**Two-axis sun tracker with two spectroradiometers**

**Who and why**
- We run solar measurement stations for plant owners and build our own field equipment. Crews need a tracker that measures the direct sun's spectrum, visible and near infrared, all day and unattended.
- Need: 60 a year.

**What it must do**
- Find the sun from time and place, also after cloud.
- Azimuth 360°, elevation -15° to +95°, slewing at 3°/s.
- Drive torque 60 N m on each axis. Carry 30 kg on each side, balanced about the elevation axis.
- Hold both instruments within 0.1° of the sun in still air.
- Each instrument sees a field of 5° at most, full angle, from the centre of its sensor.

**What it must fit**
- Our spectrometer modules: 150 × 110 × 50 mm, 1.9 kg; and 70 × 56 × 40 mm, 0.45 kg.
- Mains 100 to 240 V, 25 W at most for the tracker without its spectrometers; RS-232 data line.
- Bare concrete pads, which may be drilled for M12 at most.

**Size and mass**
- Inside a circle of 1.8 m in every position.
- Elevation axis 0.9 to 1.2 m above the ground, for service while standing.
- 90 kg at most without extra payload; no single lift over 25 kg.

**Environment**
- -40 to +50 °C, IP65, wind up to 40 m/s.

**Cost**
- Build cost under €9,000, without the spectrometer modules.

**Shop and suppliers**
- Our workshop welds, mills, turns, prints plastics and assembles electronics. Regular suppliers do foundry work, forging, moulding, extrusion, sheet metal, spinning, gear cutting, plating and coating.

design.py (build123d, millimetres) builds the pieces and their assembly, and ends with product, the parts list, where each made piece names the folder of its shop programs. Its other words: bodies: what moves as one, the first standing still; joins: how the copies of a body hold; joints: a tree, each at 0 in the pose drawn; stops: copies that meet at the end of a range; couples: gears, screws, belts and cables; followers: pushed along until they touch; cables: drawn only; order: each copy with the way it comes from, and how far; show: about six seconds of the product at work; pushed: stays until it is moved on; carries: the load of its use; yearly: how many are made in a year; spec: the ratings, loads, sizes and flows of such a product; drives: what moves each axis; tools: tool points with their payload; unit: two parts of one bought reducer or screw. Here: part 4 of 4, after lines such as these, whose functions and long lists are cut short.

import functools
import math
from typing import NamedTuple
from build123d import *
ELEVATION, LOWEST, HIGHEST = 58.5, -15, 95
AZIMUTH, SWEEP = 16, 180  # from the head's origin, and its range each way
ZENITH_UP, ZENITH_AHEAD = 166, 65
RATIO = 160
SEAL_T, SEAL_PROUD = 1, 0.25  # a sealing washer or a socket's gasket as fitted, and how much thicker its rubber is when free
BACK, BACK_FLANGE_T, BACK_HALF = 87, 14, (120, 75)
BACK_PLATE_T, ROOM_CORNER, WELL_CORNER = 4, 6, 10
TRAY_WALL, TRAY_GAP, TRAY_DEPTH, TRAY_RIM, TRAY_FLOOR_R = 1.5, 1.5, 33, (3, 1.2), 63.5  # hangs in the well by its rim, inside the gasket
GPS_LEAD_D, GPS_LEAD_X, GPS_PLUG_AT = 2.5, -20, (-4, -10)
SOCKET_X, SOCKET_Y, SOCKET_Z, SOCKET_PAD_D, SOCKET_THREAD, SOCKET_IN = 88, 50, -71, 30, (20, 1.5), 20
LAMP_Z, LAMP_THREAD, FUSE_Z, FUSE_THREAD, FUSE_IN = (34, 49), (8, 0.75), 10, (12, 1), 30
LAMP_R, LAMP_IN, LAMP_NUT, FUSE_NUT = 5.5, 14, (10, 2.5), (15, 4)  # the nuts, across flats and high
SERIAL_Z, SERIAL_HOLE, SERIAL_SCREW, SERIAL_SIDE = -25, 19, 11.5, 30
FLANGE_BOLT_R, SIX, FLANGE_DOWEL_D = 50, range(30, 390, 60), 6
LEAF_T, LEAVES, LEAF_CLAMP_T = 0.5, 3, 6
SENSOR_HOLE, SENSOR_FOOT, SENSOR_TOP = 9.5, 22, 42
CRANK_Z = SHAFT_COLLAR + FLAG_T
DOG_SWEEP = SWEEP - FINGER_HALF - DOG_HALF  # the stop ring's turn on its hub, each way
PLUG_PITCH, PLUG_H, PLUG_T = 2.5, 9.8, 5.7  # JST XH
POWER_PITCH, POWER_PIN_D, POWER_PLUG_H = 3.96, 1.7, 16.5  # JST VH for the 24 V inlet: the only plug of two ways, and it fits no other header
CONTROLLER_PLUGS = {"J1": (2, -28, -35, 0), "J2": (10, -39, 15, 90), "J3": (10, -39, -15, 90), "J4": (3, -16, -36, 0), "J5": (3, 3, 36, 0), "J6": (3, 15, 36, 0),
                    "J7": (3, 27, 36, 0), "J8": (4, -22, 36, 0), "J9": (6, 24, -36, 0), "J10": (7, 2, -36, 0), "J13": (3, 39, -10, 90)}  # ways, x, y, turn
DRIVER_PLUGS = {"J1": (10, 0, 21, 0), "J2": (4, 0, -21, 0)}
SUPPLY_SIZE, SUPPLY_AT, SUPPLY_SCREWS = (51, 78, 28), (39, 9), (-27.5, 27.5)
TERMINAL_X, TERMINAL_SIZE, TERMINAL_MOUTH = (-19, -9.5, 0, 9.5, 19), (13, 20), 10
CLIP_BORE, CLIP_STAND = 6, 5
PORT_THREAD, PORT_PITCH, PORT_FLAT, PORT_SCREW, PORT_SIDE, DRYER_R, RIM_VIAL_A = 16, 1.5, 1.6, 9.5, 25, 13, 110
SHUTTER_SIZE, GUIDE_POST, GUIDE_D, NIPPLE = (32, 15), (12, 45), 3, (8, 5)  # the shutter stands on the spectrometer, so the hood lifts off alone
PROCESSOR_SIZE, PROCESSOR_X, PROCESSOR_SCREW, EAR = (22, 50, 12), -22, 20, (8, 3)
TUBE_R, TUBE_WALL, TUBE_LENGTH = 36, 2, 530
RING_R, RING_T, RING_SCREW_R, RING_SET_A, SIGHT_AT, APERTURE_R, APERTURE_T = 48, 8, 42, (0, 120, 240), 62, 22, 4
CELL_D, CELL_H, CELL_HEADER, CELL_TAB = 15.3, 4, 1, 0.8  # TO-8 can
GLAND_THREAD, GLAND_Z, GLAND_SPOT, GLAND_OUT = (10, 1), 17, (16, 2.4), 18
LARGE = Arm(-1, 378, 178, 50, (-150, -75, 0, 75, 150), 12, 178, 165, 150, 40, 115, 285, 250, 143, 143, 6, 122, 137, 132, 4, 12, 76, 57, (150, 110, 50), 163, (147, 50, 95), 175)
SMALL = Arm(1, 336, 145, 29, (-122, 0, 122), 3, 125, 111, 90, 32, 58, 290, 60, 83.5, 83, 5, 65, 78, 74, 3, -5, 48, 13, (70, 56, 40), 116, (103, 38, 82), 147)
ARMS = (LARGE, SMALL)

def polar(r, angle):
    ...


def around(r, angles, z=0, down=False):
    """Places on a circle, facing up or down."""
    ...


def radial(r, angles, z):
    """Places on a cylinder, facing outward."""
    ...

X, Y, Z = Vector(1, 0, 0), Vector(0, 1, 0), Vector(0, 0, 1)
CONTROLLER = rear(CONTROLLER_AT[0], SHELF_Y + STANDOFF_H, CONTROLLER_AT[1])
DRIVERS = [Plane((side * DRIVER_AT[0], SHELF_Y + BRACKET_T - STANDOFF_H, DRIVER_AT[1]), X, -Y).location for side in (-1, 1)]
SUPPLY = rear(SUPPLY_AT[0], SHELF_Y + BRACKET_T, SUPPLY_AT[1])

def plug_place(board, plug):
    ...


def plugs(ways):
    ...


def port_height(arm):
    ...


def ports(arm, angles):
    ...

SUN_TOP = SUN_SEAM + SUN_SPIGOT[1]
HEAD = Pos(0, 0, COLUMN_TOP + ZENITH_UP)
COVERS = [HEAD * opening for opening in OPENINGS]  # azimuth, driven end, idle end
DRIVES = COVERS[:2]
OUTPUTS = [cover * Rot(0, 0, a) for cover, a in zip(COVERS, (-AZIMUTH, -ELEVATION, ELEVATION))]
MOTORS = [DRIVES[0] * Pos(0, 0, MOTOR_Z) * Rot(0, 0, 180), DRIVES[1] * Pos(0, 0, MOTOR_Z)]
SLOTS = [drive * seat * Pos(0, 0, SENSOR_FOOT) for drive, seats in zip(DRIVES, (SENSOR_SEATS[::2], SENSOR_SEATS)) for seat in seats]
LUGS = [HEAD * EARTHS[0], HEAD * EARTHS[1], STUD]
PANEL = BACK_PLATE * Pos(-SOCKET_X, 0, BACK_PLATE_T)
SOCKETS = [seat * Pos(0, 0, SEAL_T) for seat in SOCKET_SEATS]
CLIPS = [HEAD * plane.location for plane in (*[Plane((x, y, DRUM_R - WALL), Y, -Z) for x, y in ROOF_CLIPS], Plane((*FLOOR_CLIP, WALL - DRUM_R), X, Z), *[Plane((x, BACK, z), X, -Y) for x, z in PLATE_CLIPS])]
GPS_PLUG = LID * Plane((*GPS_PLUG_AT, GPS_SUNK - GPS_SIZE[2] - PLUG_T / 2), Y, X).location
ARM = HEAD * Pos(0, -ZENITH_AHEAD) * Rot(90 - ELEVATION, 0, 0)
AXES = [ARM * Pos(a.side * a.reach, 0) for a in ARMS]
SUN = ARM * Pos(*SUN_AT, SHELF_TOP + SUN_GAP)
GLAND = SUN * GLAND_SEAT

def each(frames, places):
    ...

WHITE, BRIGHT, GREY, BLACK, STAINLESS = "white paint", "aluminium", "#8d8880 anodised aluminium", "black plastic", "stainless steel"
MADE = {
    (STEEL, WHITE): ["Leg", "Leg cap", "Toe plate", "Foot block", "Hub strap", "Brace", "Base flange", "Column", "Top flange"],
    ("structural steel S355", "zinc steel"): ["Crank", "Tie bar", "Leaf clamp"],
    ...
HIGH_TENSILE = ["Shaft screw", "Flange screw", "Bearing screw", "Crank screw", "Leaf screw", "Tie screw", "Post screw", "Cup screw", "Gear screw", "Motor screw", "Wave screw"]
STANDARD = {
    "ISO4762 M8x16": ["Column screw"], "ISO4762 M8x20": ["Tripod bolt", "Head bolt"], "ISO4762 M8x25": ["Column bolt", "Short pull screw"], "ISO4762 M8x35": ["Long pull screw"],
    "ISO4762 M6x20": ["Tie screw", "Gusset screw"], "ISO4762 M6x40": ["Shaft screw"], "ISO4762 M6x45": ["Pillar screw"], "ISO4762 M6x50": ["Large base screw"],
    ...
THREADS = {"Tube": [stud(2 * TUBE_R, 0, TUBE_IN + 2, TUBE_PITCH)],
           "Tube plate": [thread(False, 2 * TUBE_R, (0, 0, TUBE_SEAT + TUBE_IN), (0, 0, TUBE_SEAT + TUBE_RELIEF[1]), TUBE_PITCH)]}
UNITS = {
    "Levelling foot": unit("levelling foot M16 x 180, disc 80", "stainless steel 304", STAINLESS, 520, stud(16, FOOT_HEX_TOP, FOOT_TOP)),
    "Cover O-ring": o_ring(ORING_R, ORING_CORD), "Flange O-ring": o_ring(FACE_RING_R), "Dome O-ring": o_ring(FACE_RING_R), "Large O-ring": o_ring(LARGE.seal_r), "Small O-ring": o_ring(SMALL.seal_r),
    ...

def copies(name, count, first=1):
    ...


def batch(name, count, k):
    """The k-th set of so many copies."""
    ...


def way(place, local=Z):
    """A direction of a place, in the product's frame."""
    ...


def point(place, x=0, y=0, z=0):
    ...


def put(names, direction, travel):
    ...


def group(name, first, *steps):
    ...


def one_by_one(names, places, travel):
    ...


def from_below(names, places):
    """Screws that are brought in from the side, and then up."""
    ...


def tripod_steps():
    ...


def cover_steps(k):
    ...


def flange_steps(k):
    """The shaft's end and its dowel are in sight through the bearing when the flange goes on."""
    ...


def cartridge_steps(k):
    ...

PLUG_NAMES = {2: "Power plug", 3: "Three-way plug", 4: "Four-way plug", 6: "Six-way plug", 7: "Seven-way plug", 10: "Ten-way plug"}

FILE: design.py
BOARDS = ["Controller board-1", "Driver board-1", "Driver board-2"]
ON_BOARD = [[f"{name}-{n}" for ways, name in PLUG_NAMES.items() for n, (k, _) in enumerate(plugs(ways), 1) if k == b] for b in range(3)]


def head_steps():
    sides = (Y, -Y, -Y)
    mount = lambda b: [put(f"@board {b}", sides[b], 20), put(batch("Board screw", 4, b), sides[b], 20)]
    earth = lambda k, fixing, out: [put(f"{name}-{k}", out, 25) for name in ("Earth lug", "Toothed washer")] + [put(fixing, out, 25)]
    return [*cartridge_steps(0), *cartridge_steps(1), group("idle cover", "Bearing cover-3", *cover_steps(2)),
            *[group(f"board {b}", BOARDS[b], put(ON_BOARD[b], sides[b], 15)) for b in range(3)],
            group("controller", "Controller bracket-1", put(batch("Bracket nut", 2, 0), X, 10), *[put(batch("Standoff", 4, b), -sides[b], 20) for b in (0, 1)], *mount(0), *mount(1)),
            group("supply", "Supply bracket-1", put(batch("Bracket nut", 2, 1), -X, 10), put(batch("Standoff", 4, 2), Y, 20), put("Power supply-1", Y, 40), put(copies("Supply screw", 2), -Y, 20), *mount(2)),
            group("back", "Back plate-1", put("Earth stud-1", Y, 15), put(["Socket gasket-1", "Fuse seal-1", *copies("Lamp seal", 2)], Y, 10), put(["Serial socket-1", "Fuse holder-1", *copies("Lamp", 2)], Y, 40),
                  put(copies("Lamp nut", 2), -Y, 20), put("Fuse nut-1", -Y, 35), put(copies("Serial washer", 4), Y, 30), put(copies("Serial screw", 4), Y, 30), *earth(3, "Earth nut-1", -Y), put(copies("Cable clip", 2, 4), -Y, 10)),
            group("antenna", "Antenna cover-1", put("GPS receiver-1", -Z, 15), put("Receiver plug-1", -Z, 15)),
            group("level", "Level holder-1", put("Vial O-ring-1", Z, 10), put("Level vial-1", Z, 10), put(copies("Vial screw", 3), Z, 15)),
            group("head", "Housing-1", *[put(f"Cover dowel-{k + 1}", way(COVERS[k], -Z), 15) for k in range(3)], {"put": copies("Cable clip", 2), "path": [[0, 0, -10], [0, 150, 0]]},
                  {"put": ["Cable clip-3"], "path": [[0, 0, 10], [0, 150, 0]]}, put(copies("Socket seal", 2), -Z, 10), put(["Sun socket-1", "Mains socket-1", "Vent-1"], -Z, 30),
                  {"put": copies("Socket nut", 2), "path": [[0, 0, 15], [0, 60, 0]]},
                  put("@cartridge 1", -Z, 190), put(copies("Cover screw", 8), -Z, 35), put("@cartridge 2", -X, 270), put(copies("Cover screw", 4, 9), -X, 35),
                  put("@idle cover", X, 40), put(copies("Cover screw", 4, 13), X, 35), *flange_steps(2),
                  *[step for k, out in enumerate((-X, X)) for step in (put(f"Guard ring-{k + 1}", out, 35), put(batch("Guard screw", 4, k), out, 40))],
                  *[step for k, (name, out) in enumerate((("@controller", -X), ("@supply", X))) for step in (put(name, Y, 80), put(batch("Sealing washer", 2, k), out, 45), put(batch("Bracket screw", 2, k), out, 45))],
                  *earth(1, "Earth screw-1", Y), *earth(2, "Earth screw-2", Y),
                  put("Antenna tray-1", Z, 45), put("Antenna gasket-1", Z, 15), put("@antenna", Z, 25), put(copies("Antenna screw", 4), Z, 20),
                  put("Back gasket-1", Y, 10), put("@back", Y, 40), put(copies("Back washer", 8), Y, 10), put(copies("Back screw", 8), Y, 20),
                  put("@level", -Y, 20), put(copies("Level screw", 2), -Y, 25)),
            put("@head", Z, 30), *from_below(copies("Head bolt", 6), each(OUTPUTS[:1], around(FLANGE_BOLT_R, SIX)))]


def arm_steps(k):
    arm, axis, n, size, length = ARMS[k], AXES[k], k + 1, ("Large", "Small")[k], ("Long", "Short")[k]
    up, down, out = way(ARM), way(ARM, -Z), X * arm.side
    port = lambda a: way(axis * ports(arm, [a])[0])
    sun = [group("sun cap", "Sun sensor barrel-1", put("Sun window-1", up, 10)),
           group("sun sensor", "Sun sensor foot-1", put("Sun gland-1", way(GLAND), 15), put("Quadrant cell-1", up, 10), put("@sun cap", up, 15)),
           put("Sun sensor ball-1", up, 10), put("@sun sensor", up, 30), put(copies("Sun sensor screw", 3), down, 30)]
    return [put(f"Arm spacer-{n}", out, 20), put(batch("Spacer screw", 6, k), out, 40),
            group(f"bracket {n}", f"{size} cheek-1", put(f"{size} shelf-1", out, 20), put(copies("Shelf screw", len(arm.shelf_screws), 1 + k * len(LARGE.shelf_screws)), -out, 35),
                  put(batch("Gusset", 2, k), down, 30), put(batch("Gusset screw", 4, 2 * k), -out, 35), put(batch("Gusset screw", 4, 2 * k + 1), up, 35)),
            put(f"@bracket {n}", out, 30), put(batch("Cheek screw", 6, k), out, 40), *(sun if arm is LARGE else []),
            group(f"tilt {n}", f"{size} tilt plate-1", put(batch("Pillar", 3, k), up, 30), put(batch("Pillar foot screw", 3, k), down, 30)),
            put(copies(f"{length} push screw", 3), down, 30), put(f"@tilt {n}", up, 80), put(batch("Pull washer", 3, k), up, 15), put(copies(f"{length} pull screw", 3), up, 45),
            group(f"dome {n}", f"Dome ring-{n}", put(f"Diffuser-{n}", up, 10), put(f"Dome-{n}", up, 10), put(f"Dome O-ring-{n}", down, 15)),
            group(f"hood {n}", f"{size} hood-1", put(f"@dome {n}", up, 20), put(batch("Dome screw", 3, k), down, 120)),
            group(f"guide {n}", f"Guide post-{n}", put(f"Light guide-{n}", up, 45), put(f"Shutter-{n}", up, 10)),
            group(f"instrument {n}", f"{size} base-1", put(f"Port gasket-{n}", port(arm.port_a), 10), put(f"Instrument socket-{n}", port(arm.port_a), 20), put(batch("Port screw", 4, k), port(arm.port_a), 20),
                  put(f"Dryer seal-{n}", port(arm.dryer_a), 10), put(f"Dryer-{n}", port(arm.dryer_a), 40), put(f"Instrument vial-{n}", up, 10),
                  put(("Infrared", "Visible")[k] + " spectrometer-1", up, 40), put(batch("Spectrometer screw", 4, k), up, 70), put(f"Processor-{n}", up, 20), put(batch("Processor screw", 2, k), up, 25),
                  put(f"@guide {n}", up, 10), put(f"{size} O-ring-1", up, 50), put(f"@hood {n}", up, 130), put(copies(f"{size} hood screw", 6), up, 30)),
            put(f"@instrument {n}", up, 70), put(copies(f"{size} base screw", 2), up, 60),
            group(f"collimator {n}", f"Tube plate-{n}", put(copies(f"{size} support", 3), up, 150), put(batch("Support screw", 6, k), up, 35), put(f"Tube-{n}", up, 40), put(f"Baffle sleeve-{4 * k + 1}", up, TUBE_LENGTH),
                  *[step for j in range(1, 4) for step in (put(f"Baffle-{3 * k + j}", up, TUBE_LENGTH), put(f"Baffle sleeve-{4 * k + j + 1}", up, TUBE_LENGTH))],
                  put(f"Target ring-{n}", way(ARM, Y), 50), put(f"Target clamp-{n}", way(ARM, -Y), 50), put(batch("Target screw", 2, k), way(ARM, -Y), 25), put(f"Front ring-{n}", up, 20),
                  *one_by_one(batch("Ring screw", 3, k), each([axis], radial(RING_R, RING_SET_A, 0)), 20), put(f"Aperture-{n}", up, 10), put(batch("Aperture screw", 6, k), up, 15)),
            put(f"@collimator {n}", up, 150), put(batch("Pillar washer", 3, k), up, 20), put(batch("Pillar screw", 3, k), up, 55)]


def output_copies(k):
    """What turns with the output of joint k."""
    whole = [f"{name}-{k + 1}" for name in ("Output flange", "Flange dowel", "Flange O-ring", "Roller inner ring", "Shaft dowel", "Crank dowel")]
    driven = [f"Drive shaft-{k + 1}", f"Ball inner ring-{k + 1}", f"Flexspline-{k + 1}", *batch("Crank screw", 8, k), *batch("Cup screw", 8, k)]
    return [*whole, *batch("Flange screw", 8, k), *batch("Shaft screw", 4, k), *(driven if k < 2 else [])]


def named(steps):
    return [name for step in steps for name in (named(step["steps"]) if "group" in step else step["put"]) if name[0] != "@"]


ROTORS = [[f"Motor rotor-{k + 1}", f"Wave generator-{k + 1}", *batch("Wave screw", 2, k)] for k in (0, 1)]
STAND = [*named(tripod_steps()), *output_copies(0), "Azimuth flag-1", "Stop hub-1", *copies("Head bolt", 6)]
YOKE = ["Flag disc-1", "Crank-1", "Tie bar-1", "Leaf clamp-1", "Flag hub-1", "Idler stub-1", *copies("Flex leaf", LEAVES), *copies("Leaf screw", 8), *copies("Tie screw", 6), *copies("Tie dowel", 4)]
ARM_COPIES = [*output_copies(1), *output_copies(2), *YOKE, *named(arm_steps(0) + arm_steps(1))]
HEAD_COPIES = [name for name in named(head_steps()) if name not in STAND + ARM_COPIES + ROTORS[0] + ROTORS[1] + ["Stop ring-1"]] + ["Sun plug-1"]


def run(body, frame, *stations):
    """Stations of a cable: a point and a direction in a frame."""
    return [[body, point(frame, *p), way(frame, Vector(d).normalized())] for p, d in stations]


def lead(d, finish, *stations):
    return {"d": d, "finish": finish, "through": run("head", HEAD, *stations)}


def pin(name, heading, aside=0):
    """The mouth of one of the controller's plugs."""
    return point(plug_place(CONTROLLER, CONTROLLER_PLUGS[name]), aside, 0, POWER_PLUG_H if name == "J1" else PLUG_H), heading


def driver_pin(k, name, heading):
    return point(plug_place(DRIVERS[k], DRIVER_PLUGS[name]), z=PLUG_H), heading


def terminal(k, heading, aside=0):
    """The supply's live, neutral, earth, minus and plus."""
    return point(SUPPLY, TERMINAL_X[k], 3 - SUPPLY_SIZE[1] / 2, TERMINAL_MOUTH + aside), heading


def over_bracket(name):
    """A lead's last stations, over the bracket's top edge and into a plug of the top row."""
    (x, y, z), _ = pin(name, Y)
    return ((x, 28, z + 18), Y), ((x, y, z + 18), Y), ((x, y + 9, z + 9), -Z), pin(name, -Y)


def in_clip(k, sense, aside=0):
    """Where a lead enters a clip and where it leaves."""
    return [(point(HEAD.inverse() * CLIPS[k], x * sense, aside, CLIP_STAND), way(CLIPS[k], X * sense)) for x in (-4, 4)]


def lug(k, sense):
    """The mouth of an earth lug, for a wire that leaves it (1) or enters it (-1)."""
    return point(HEAD.inverse() * LUGS[k], 0, -15, 2), way(LUGS[k], -Y * sense)


def sensor_pin(k):
    return point(HEAD.inverse() * SLOTS[k], z=SENSOR_TOP - SENSOR_FOOT), way(SLOTS[k])


def service_loop():
    """The receiver's lead: one lap in the front of the tray, then out by its slot."""
    x, floor = GPS_LEAD_X, TRAY_FLOOR_R + TRAY_WALL + GPS_LEAD_D / 2
    return [(point(HEAD.inverse() * GPS_PLUG, z=PLUG_H), X), ((14, -98, 66), X), ((24.5, -106, 58.5), (0, -1, -1)), ((14, -114, 51), -X), ((-13, -113.5, 51), -X), ((-23, -113, 61), Z),
            ((-13, -113, 71), X), ((9, -112, 71.5), X), ((17.5, -110, 63), (0, 0.2, -1)), ((9, -108.5, 54.5), -X), ((-10, -108, 56), -X), ((x, -99, 59.5), (0, 1, 0.5)), ((x, -80, floor - 1), (0, 1, 0.2)),
            ((x, -ZENITH_AHEAD - 2.5, floor + 0.5), Y), ((x, -59, 62), (0, 1, -1.2))]


def instrument_leads(arm, axis):
    inward, port, top, shutter = Vector(*polar(-1, arm.port_a)), port_height(arm), arm.bench_top, arm.shutter_z - SHUTTER_SIZE[1] / 2
    spot = lambda r, z: (*polar(r, arm.port_a), z)
    return [{"d": 1.5, "finish": BLACK, "through": run("arms", axis, ((-SHUTTER_SIZE[0] / 2, 0, shutter), -X), ((-26, 0, shutter - 10), -Z), ((-26, 0, top + PROCESSOR_SIZE[2]), -Z))},
            {"d": 3, "finish": BLACK, "through": run("arms", axis, (spot(arm.base_r - PORT_FLAT - 9, port), inward), (spot(arm.room_r - 1, port), inward), (spot(arm.room_r - 13, port + 12), Z),
                                                     (spot(arm.room_r - 13, top - 4), Z), ((-10, -30, top + 9), (-0.6, 1, 0)), ((-15, -15, top + 9), Y))}]


# Rails: mains, 100 to 240 V, 0.3 A: inlet, fuse in the live core, supply, in sleeved wires that keep to the front of the box. Earth goes to a screw of its own
# in the housing, and from a second screw to the back plate's stud and the supply's case, where 0 V is linked to it.
# 24 V to the controller's J1, and from J2 (zenith) and J3 (azimuth), with step, direction, enable and the SPI bus, to each driver's J1.
# Each driver's J2 feeds one motor by four cores: 1.28 A a phase while it steps (1.8 A at the peak, of the 3 A that chip and plug bear), and 0.8 A at rest.
# With hot windings that is 9.6 W and 3.5 W, and 4.8 W more for a slew against 60 N m; one axis slews at a time, so with 1.5 W for the rest the supply gives 9 W in tracking, and 19.4 W for two minutes at most.
# The 24 V rail is clamped at 45 V, also against motors that are turned by hand; its capacitors bear 50 V, the drivers 65 V and the converter 72 V.
# There are no brakes, encoders, fans or stop button; a limit sensor or the far edge of the azimuth's flag stops the steps, and a watchdog reset takes the enable away.
# Within 22 degrees of either end of the azimuth, and beyond it, the end sensor tells which end that is: homing backs 10 degrees away from the end shown, then follows the flag.
# 5 V, 0.2 A from the controller's converter: azimuth origin J4 and end sensor J13, zenith origin J6 and limits J5 and J7, GPS receiver J8, sun sensor J9.
# The back plate's RS-232 line and its two lamps share J10, the only plug of seven ways; all plugs of three ways are slot sensors' and have the same pins.
# The loops let the back plate come 110 mm off, its earth wire further, the antenna cover 150 mm, and a bracket come out of the box with its driver plugged in.
# The instruments are supplied and read through their own sockets.
INLET = SOCKET_Z - SEAL_T + SOCKET_IN
FUSE_END, LAMP_END, SERIAL_END = (BACK + BACK_PLATE_T + SEAL_T - length for length in (FUSE_IN, LAMP_IN, 12))
CABLES = [
    lead(3, "brown plastic", ((91, 47, INLET), Z), ((99, 42, -10), Z), ((99, 42, 42), Z), ((88, 42, 53), -X), ((77, 42, 42), -Z), ((82, 42, 21), (0.4, 0, -1)), ((SOCKET_X, 54, FUSE_Z), Y), ((SOCKET_X, FUSE_END, FUSE_Z), Y)),
    lead(3, "brown plastic", ((SOCKET_X - 5, FUSE_END + 3, FUSE_Z), -X), ((70, 62, FUSE_Z + 13), Z), ((70, 60, 45), Z), ((70, 50, 55), -Y), ((70, 40, 45), -Z), ((70, 40, 5), -Z), ((78, 44, -33), -Z),
         ((68, 45, -43), -X), ((58, 46, -33), Z), terminal(0, Z)),
    lead(3, "blue plastic", ((85, 51, INLET), Z), ((74, 53, -41), -X), ((60, 52, -44), (-1, -0.2, 0)), ((48.5, 46, -31), Z), terminal(1, Z)),
    lead(2, "green plastic", ((91, 53, INLET), Z), ((92, 62, -44), (0.1, 1, 0)), ((88, 73, -50), (-1, 0.7, -0.6)), lug(0, -1)),
    lead(2, "green plastic", lug(1, 1), ((21, 68, -55), -Y), ((30, 54, -53), (1, -0.6, 0.4)), ((39, 47, -38), Z), terminal(2, Z, 1)),
    lead(1.3, BLACK, terminal(3, -Z, -1), ((29.5, 45, -31), -Z), ((34.25, 45, -36), X), ((39, 45, -31), Z), terminal(2, Z, -1)),
    lead(2, "green plastic", lug(1, 1), ((0, 78, -58), -X), ((-62, 80, -59), -X), ((-71, 82, -50), Z), ((-62, 84, -41), X), ((-20, 84, -43), X), lug(2, -1)),
    lead(2, BLACK, terminal(3, -Z, 1), ((29.5, 47, -34), -Z), ((20, 51, -44), (-1, 0.3, 0)), ((-14, 74, -35), (-1, 0.3, 0.2)), pin("J1", -Y, POWER_PITCH / 2)),
    lead(2, "red plastic", terminal(4, -Z), ((20, 46, -31), -Z), ((11, 50, -39), (-1, 0.4, 0)), ((-13, 69, -31.5), (-1, 0.2, 0.1)), pin("J1", -Y, -POWER_PITCH / 2)),
    lead(5, "grey plastic", pin("J2", Y), ((-14, 73, 38), Z), ((-16, 54, 56.5), -Y), ((-18, 25, 56.5), -Y), ((-30, -8, 46), (-1, -0.8, -0.4)), ((-50, -13, 36), (-1, 0.3, -0.4)), driver_pin(0, "J1", Y)),
    lead(5, "grey plastic", pin("J3", Y), ((-7, 74, 9), (0.3, 0, 1)), ((0, 54, 30), -Y), ((0, 28, 32), -Y), ((32, -7, 34), (1, -0.3, 0)), ((50, -8, 32), (1, 0.2, 0)), driver_pin(1, "J1", Y)),
    lead(4, BLACK, ((15, -57, 32), Y), *in_clip(1, 1), ((19, 12, 50), (0.3, 0.7, -0.7)), ((8, 18, 30), (-1, -0.2, -0.5)), ((-20, -8, 22), (-1, -0.5, 0)), ((-42, 0, 14), (-0.3, 0.6, -1)), ((-42, 4, -33), -Z),
         ((-55, -2.5, -47.5), (-1, -0.5, 0)), ((-68, -9, -33), Z), driver_pin(0, "J2", Y)),
    lead(4, BLACK, ((36, 0, 0), X), ((52, -5, -17), -Z), ((54, -10, -42), -Z), *in_clip(2, 1), ((100, -10, -38), Z), ((100, -16, 4), Z), ((83, -17, 21), -X), ((66, -15, 6), (0, 0.1, -1)), ((66, 2, -11), Y), driver_pin(1, "J2", Y)),
    lead(2.5, "grey plastic", sensor_pin(0), ((-8, 52, -66), Z), ((-20, 66, -50), (-1, 0.7, 0.5)), ((-33, 68, -39), (-0.7, -0.3, 0.8)), pin("J4", -Y)),
    lead(2.5, "grey plastic", sensor_pin(1), ((-37, 41, -66), Z), ((-50, 55, -50), (-1, 0.6, 0.3)), ((-68, 61, -32), (-0.3, 0, 1)), ((-82, 65, -11), (-1, 0, 0.6)), pin("J13", -Y)),
    lead(2.5, "grey plastic", sensor_pin(2), ((-75, -9, 19), (0, 0.2, 1)), ((-75, -3, 42), (0, 0.3, 1)), *over_bracket("J6")),
    lead(2.5, "grey plastic", sensor_pin(3), ((-75, -12, -13), (0, 0.3, 1)), ((-80, 4, 20), (0, 0.2, 1)), ((-64, 12, 52), (0.7, 0.7, 0.6)), *over_bracket("J5")),
    lead(2.5, "grey plastic", sensor_pin(4), ((-75, -16, 43), (0, 0.8, 0.6)), ((-80, 6, 56), (-0.1, 1, 0.2)), *over_bracket("J7")),
    lead(GPS_LEAD_D, "grey plastic", *service_loop(), *in_clip(0, 1), *over_bracket("J8")),
    lead(2.5, "grey plastic", ((-SOCKET_X, SOCKET_Y, INLET), Z), ((-91, 62, -42), Y), ((-83.5, 71, -37), (1, 0, 0.7)), ((-76, 62, -32), -Y), pin("J9", -Y)),
    lead(2.5, "grey plastic", ((SOCKET_X, SERIAL_END, SERIAL_Z), -Y), ((79, 71, SERIAL_Z), -X), *in_clip(3, -1), ((-10, 83, -5), (-1, 0, 0.8)), ((-55, 80, 20), -X), ((-75, 77, 0), -Z), ((-56, 70, -24), (1, -0.5, -0.8)),
         pin("J10", -Y, -2 * PLUG_PITCH)),
    *[lead(2, "grey plastic", ((SOCKET_X, LAMP_END, z), -Y), ((80, 70, z), -X), *in_clip(4, -1, 1.2 * s), ((-20, 82, 44 + 1.5 * s), -X), ((-70, 76, 36 + 1.5 * s), (-1, 0, -0.5)), ((-94 - 1.5 * s, 72, 2), -Z),
           ((-72, 70, -22 - 1.5 * s), (1, -0.3, -0.6)), pin("J10", -Y, (1.5 + s) * PLUG_PITCH)) for s, z in zip((-1, 1), LAMP_Z)],
    {"d": 2.4, "finish": STAINLESS, "through": run("head", PANEL, ((0, SERIAL_Z - 9, 19.5), -Y), ((0, SERIAL_Z - 14, 19.5), -Y), ((2, SERIAL_Z - 25, 16), (0.4, -1, -0.5)), ((12, SERIAL_Z - 32, 10), (1, 0, -0.4)),
                                                   ((20, SERIAL_Z - 23, 6), (0, 1, -0.2)), ((SERIAL_SCREW + 2, SERIAL_Z - SERIAL_SCREW - 2, 4.5), (-0.7, 0.7, 0)))},  # the cap's chain
    {"d": 2, "finish": BLACK, "through": run("arms", SUN, ((0, 0, SUN_TOP - CELL_HEADER), -Z), ((0, 0, GLAND_Z + 7), -Z), ((0, -7, GLAND_Z), -Y)) + run("arms", GLAND, ((0, 0, GLAND_OUT), Z))},
    {"d": 6, "finish": "black rubber", "through": run("arms", GLAND, ((0, 0, GLAND_OUT), Z)) + run("head", HEAD, ((-204, -240, -228), (0.5, -0.5, -1)), ((-180, -246, -298), (0.3, 0.3, -1)),
     ((-163, -208, -341), (0.2, 1, -0.1)), ((-150, -50, -302), (0.1, 1, 0.3)), ((-106, 40, -210), (0.3, 0.3, 1))) + run("head", SOCKETS[0], ((0, 0, 56), -Z))},
    *instrument_leads(LARGE, AXES[0]), *instrument_leads(SMALL, AXES[1]),
]

ZENITH, RING_RANGE = point(ARM), [-DOG_SWEEP - AZIMUTH, DOG_SWEEP - AZIMUTH]
product = {
    "name": "Two-axis sun tracker with two spectroradiometers",
    "yearly": 60,
    "pieces": {**{name: {"folder": name.lower().replace(" ", "_"), "material": material, "finish": finish, **({"threads": THREADS[name]} if name in THREADS else {})}
                  for (material, finish), names in MADE.items() for name in names},
               **{name: {"bought": size, "finish": "blackened steel" if name in HIGH_TENSILE else STAINLESS} for size, names in STANDARD.items() for name in names}, **UNITS},
    "bodies": {"stand": STAND, "head": HEAD_COPIES, "arms": ARM_COPIES, "azimuth rotor": ROTORS[0], "zenith rotor": ROTORS[1], "stop ring": ["Stop ring-1"]},
    "joins": [*[[f"{a}-{k}", f"{b}-{k}", "weld"] for k in (1, 2, 3) for a, b in (("Leg cap", "Leg"), ("Foot block", "Leg"), ("Toe plate", "Leg"))],  # MAG fillets
              ["Base flange-1", "Column-1", "weld"], ["Top flange-1", "Column-1", "weld"],
              *[pair for k in (1, 2, 3) for pair in ([f"Cover dowel-{k}", "Housing-1", "press"], [f"Flange dowel-{k}", f"Output flange-{k}", "press"], [f"Lip seal-{k}", f"Bearing cover-{k}", "press"])],
              *[[f"{glass}-{k}", f"Dome ring-{k}", "glue"] for k in (1, 2) for glass in ("Dome", "Diffuser")],
              *[[name, "Controller bracket-1" if k < 8 else "Supply bracket-1", "press"] for k, name in enumerate(copies("Standoff", 12))],
              *[[name, "Controller bracket-1" if k < 2 else "Supply bracket-1", "press"] for k, name in enumerate(copies("Bracket nut", 4))],
              ["Earth stud-1", "Back plate-1", "press"], *[[name, "Tie bar-1", "press"] for name in copies("Tie dowel", 4)],
              *[[f"{dowel}-{k}", shaft, "press"] for k, shaft in enumerate((*copies("Drive shaft", 2), "Idler stub-1"), 1) for dowel in ("Shaft dowel", "Crank dowel")],
              *[[name, f"Bearing cover-{k + 1}", "press"] for k in (0, 1) for name in batch("Post dowel", 4, k)],
              *[pair for k, size in enumerate(("Large", "Small"), 1) for pair in ([f"Instrument vial-{k}", f"{size} base-1", "glue"], [f"Light guide-{k}", f"Guide post-{k}", "glue"],
                                                                                  [f"Target ring-{k}", f"Tube-{k}", "clamp"], [f"Target clamp-{k}", f"Tube-{k}", "clamp"])],
              *[[plug, name, "solder"] for name, held in zip(BOARDS, ON_BOARD) for plug in held],
              *[[name, "Housing-1", "glue"] for name in ("Back gasket-1", "Antenna gasket-1", *copies("Cable clip", 3))], *[[name, "Back plate-1", "glue"] for name in copies("Cable clip", 2, 4)],
              ["GPS receiver-1", "Antenna cover-1", "glue"], ["Receiver plug-1", "GPS receiver-1", "solder"], ["Sun window-1", "Sun sensor barrel-1", "glue"],
              *[[name, "Sun sensor foot-1", "glue"] for name in ("Quadrant cell-1", "Sun sensor barrel-1")]],
    "joints": [{"name": "azimuth", "type": "hinge", "on": "stand", "moves": "head", "at": point(COVERS[0]), "axis": [0, 0, 1], "range": [-SWEEP - AZIMUTH, SWEEP - AZIMUTH]},
               {"name": "zenith", "type": "hinge", "on": "head", "moves": "arms", "at": ZENITH, "axis": [-1, 0, 0], "range": [LOWEST - ELEVATION, HIGHEST - ELEVATION]},
               {"name": "azimuth rotor", "type": "hinge", "on": "head", "moves": "azimuth rotor", "at": point(MOTORS[0]), "axis": [0, 0, 1]},
               {"name": "zenith rotor", "type": "hinge", "on": "head", "moves": "zenith rotor", "at": point(MOTORS[1]), "axis": [-1, 0, 0]},
               {"name": "stop ring", "type": "hinge", "on": "stand", "moves": "stop ring", "at": point(DRIVES[0], z=CRANK_Z), "axis": [0, 0, 1], "range": RING_RANGE}],
    "followers": [{"joint": "stop ring", "between": ["Stop ring-1", "Drive post-1", "Drive post-2"], "pushed": True}],
    "stops": [{"joint": "stop ring", "at": end, "between": ["Stop ring-1", "Stop hub-1"]} for end in RING_RANGE],
    "couples": [{"follows": "azimuth rotor", "drive": "azimuth", "ratio": RATIO, "between": ["Wave generator-1", "Flexspline-1"], "unit": True},
                {"follows": "zenith rotor", "drive": "zenith", "ratio": -RATIO, "between": ["Wave generator-2", "Flexspline-2"], "unit": True}],
    # At 1.28 A a running motor gives 0.72 N m; behind its gear of 65% efficiency, less 3 N m for seals and bearings, that is 72 N m.
    # Without power, gear (12 N m), the motor's detent (4) and the seals (3) hold the 15 N m by which the arms are out of balance.
    "drives": [{"joint": joint, "by": [f"Motor stator-{n}", f"Motor rotor-{n}"], "rated": 60, "peak": 72, "speed": 3, "brake": False} for n, joint in ((1, "azimuth"), (2, "zenith"))],
    "tools": [{"on": f"{size} shelf-1", "at": point(axis), "payload_kg": 30} for size, axis in zip(("Large", "Small"), AXES)],  # balanced about the zenith axis
    "carries": [{"on": [f"{size} shelf-1"], "newtons": 295} for size in ("Large", "Small")],
    "cables": CABLES,
    "order": [*tripod_steps(), *head_steps(), *arm_steps(0), *arm_steps(1), put("Sun plug-1", -Z, 30)],
    "show": [{"move": {"azimuth": 95, "zenith": -ELEVATION}, "seconds": 1.5},
             {"move": {"azimuth": 0, "zenith": 20}, "seconds": 1.7}, {"move": {"azimuth": -95, "zenith": -ELEVATION}, "seconds": 1.7}, {"move": {"azimuth": 0, "zenith": 0}, "seconds": 1.3}],
    "spec": {"grams": 76000, "volts": 230, "watts": 25, "ip": 65, "loads": [{"joint": joint, "newton_metres": 60} for joint in ("azimuth", "zenith")]},
}
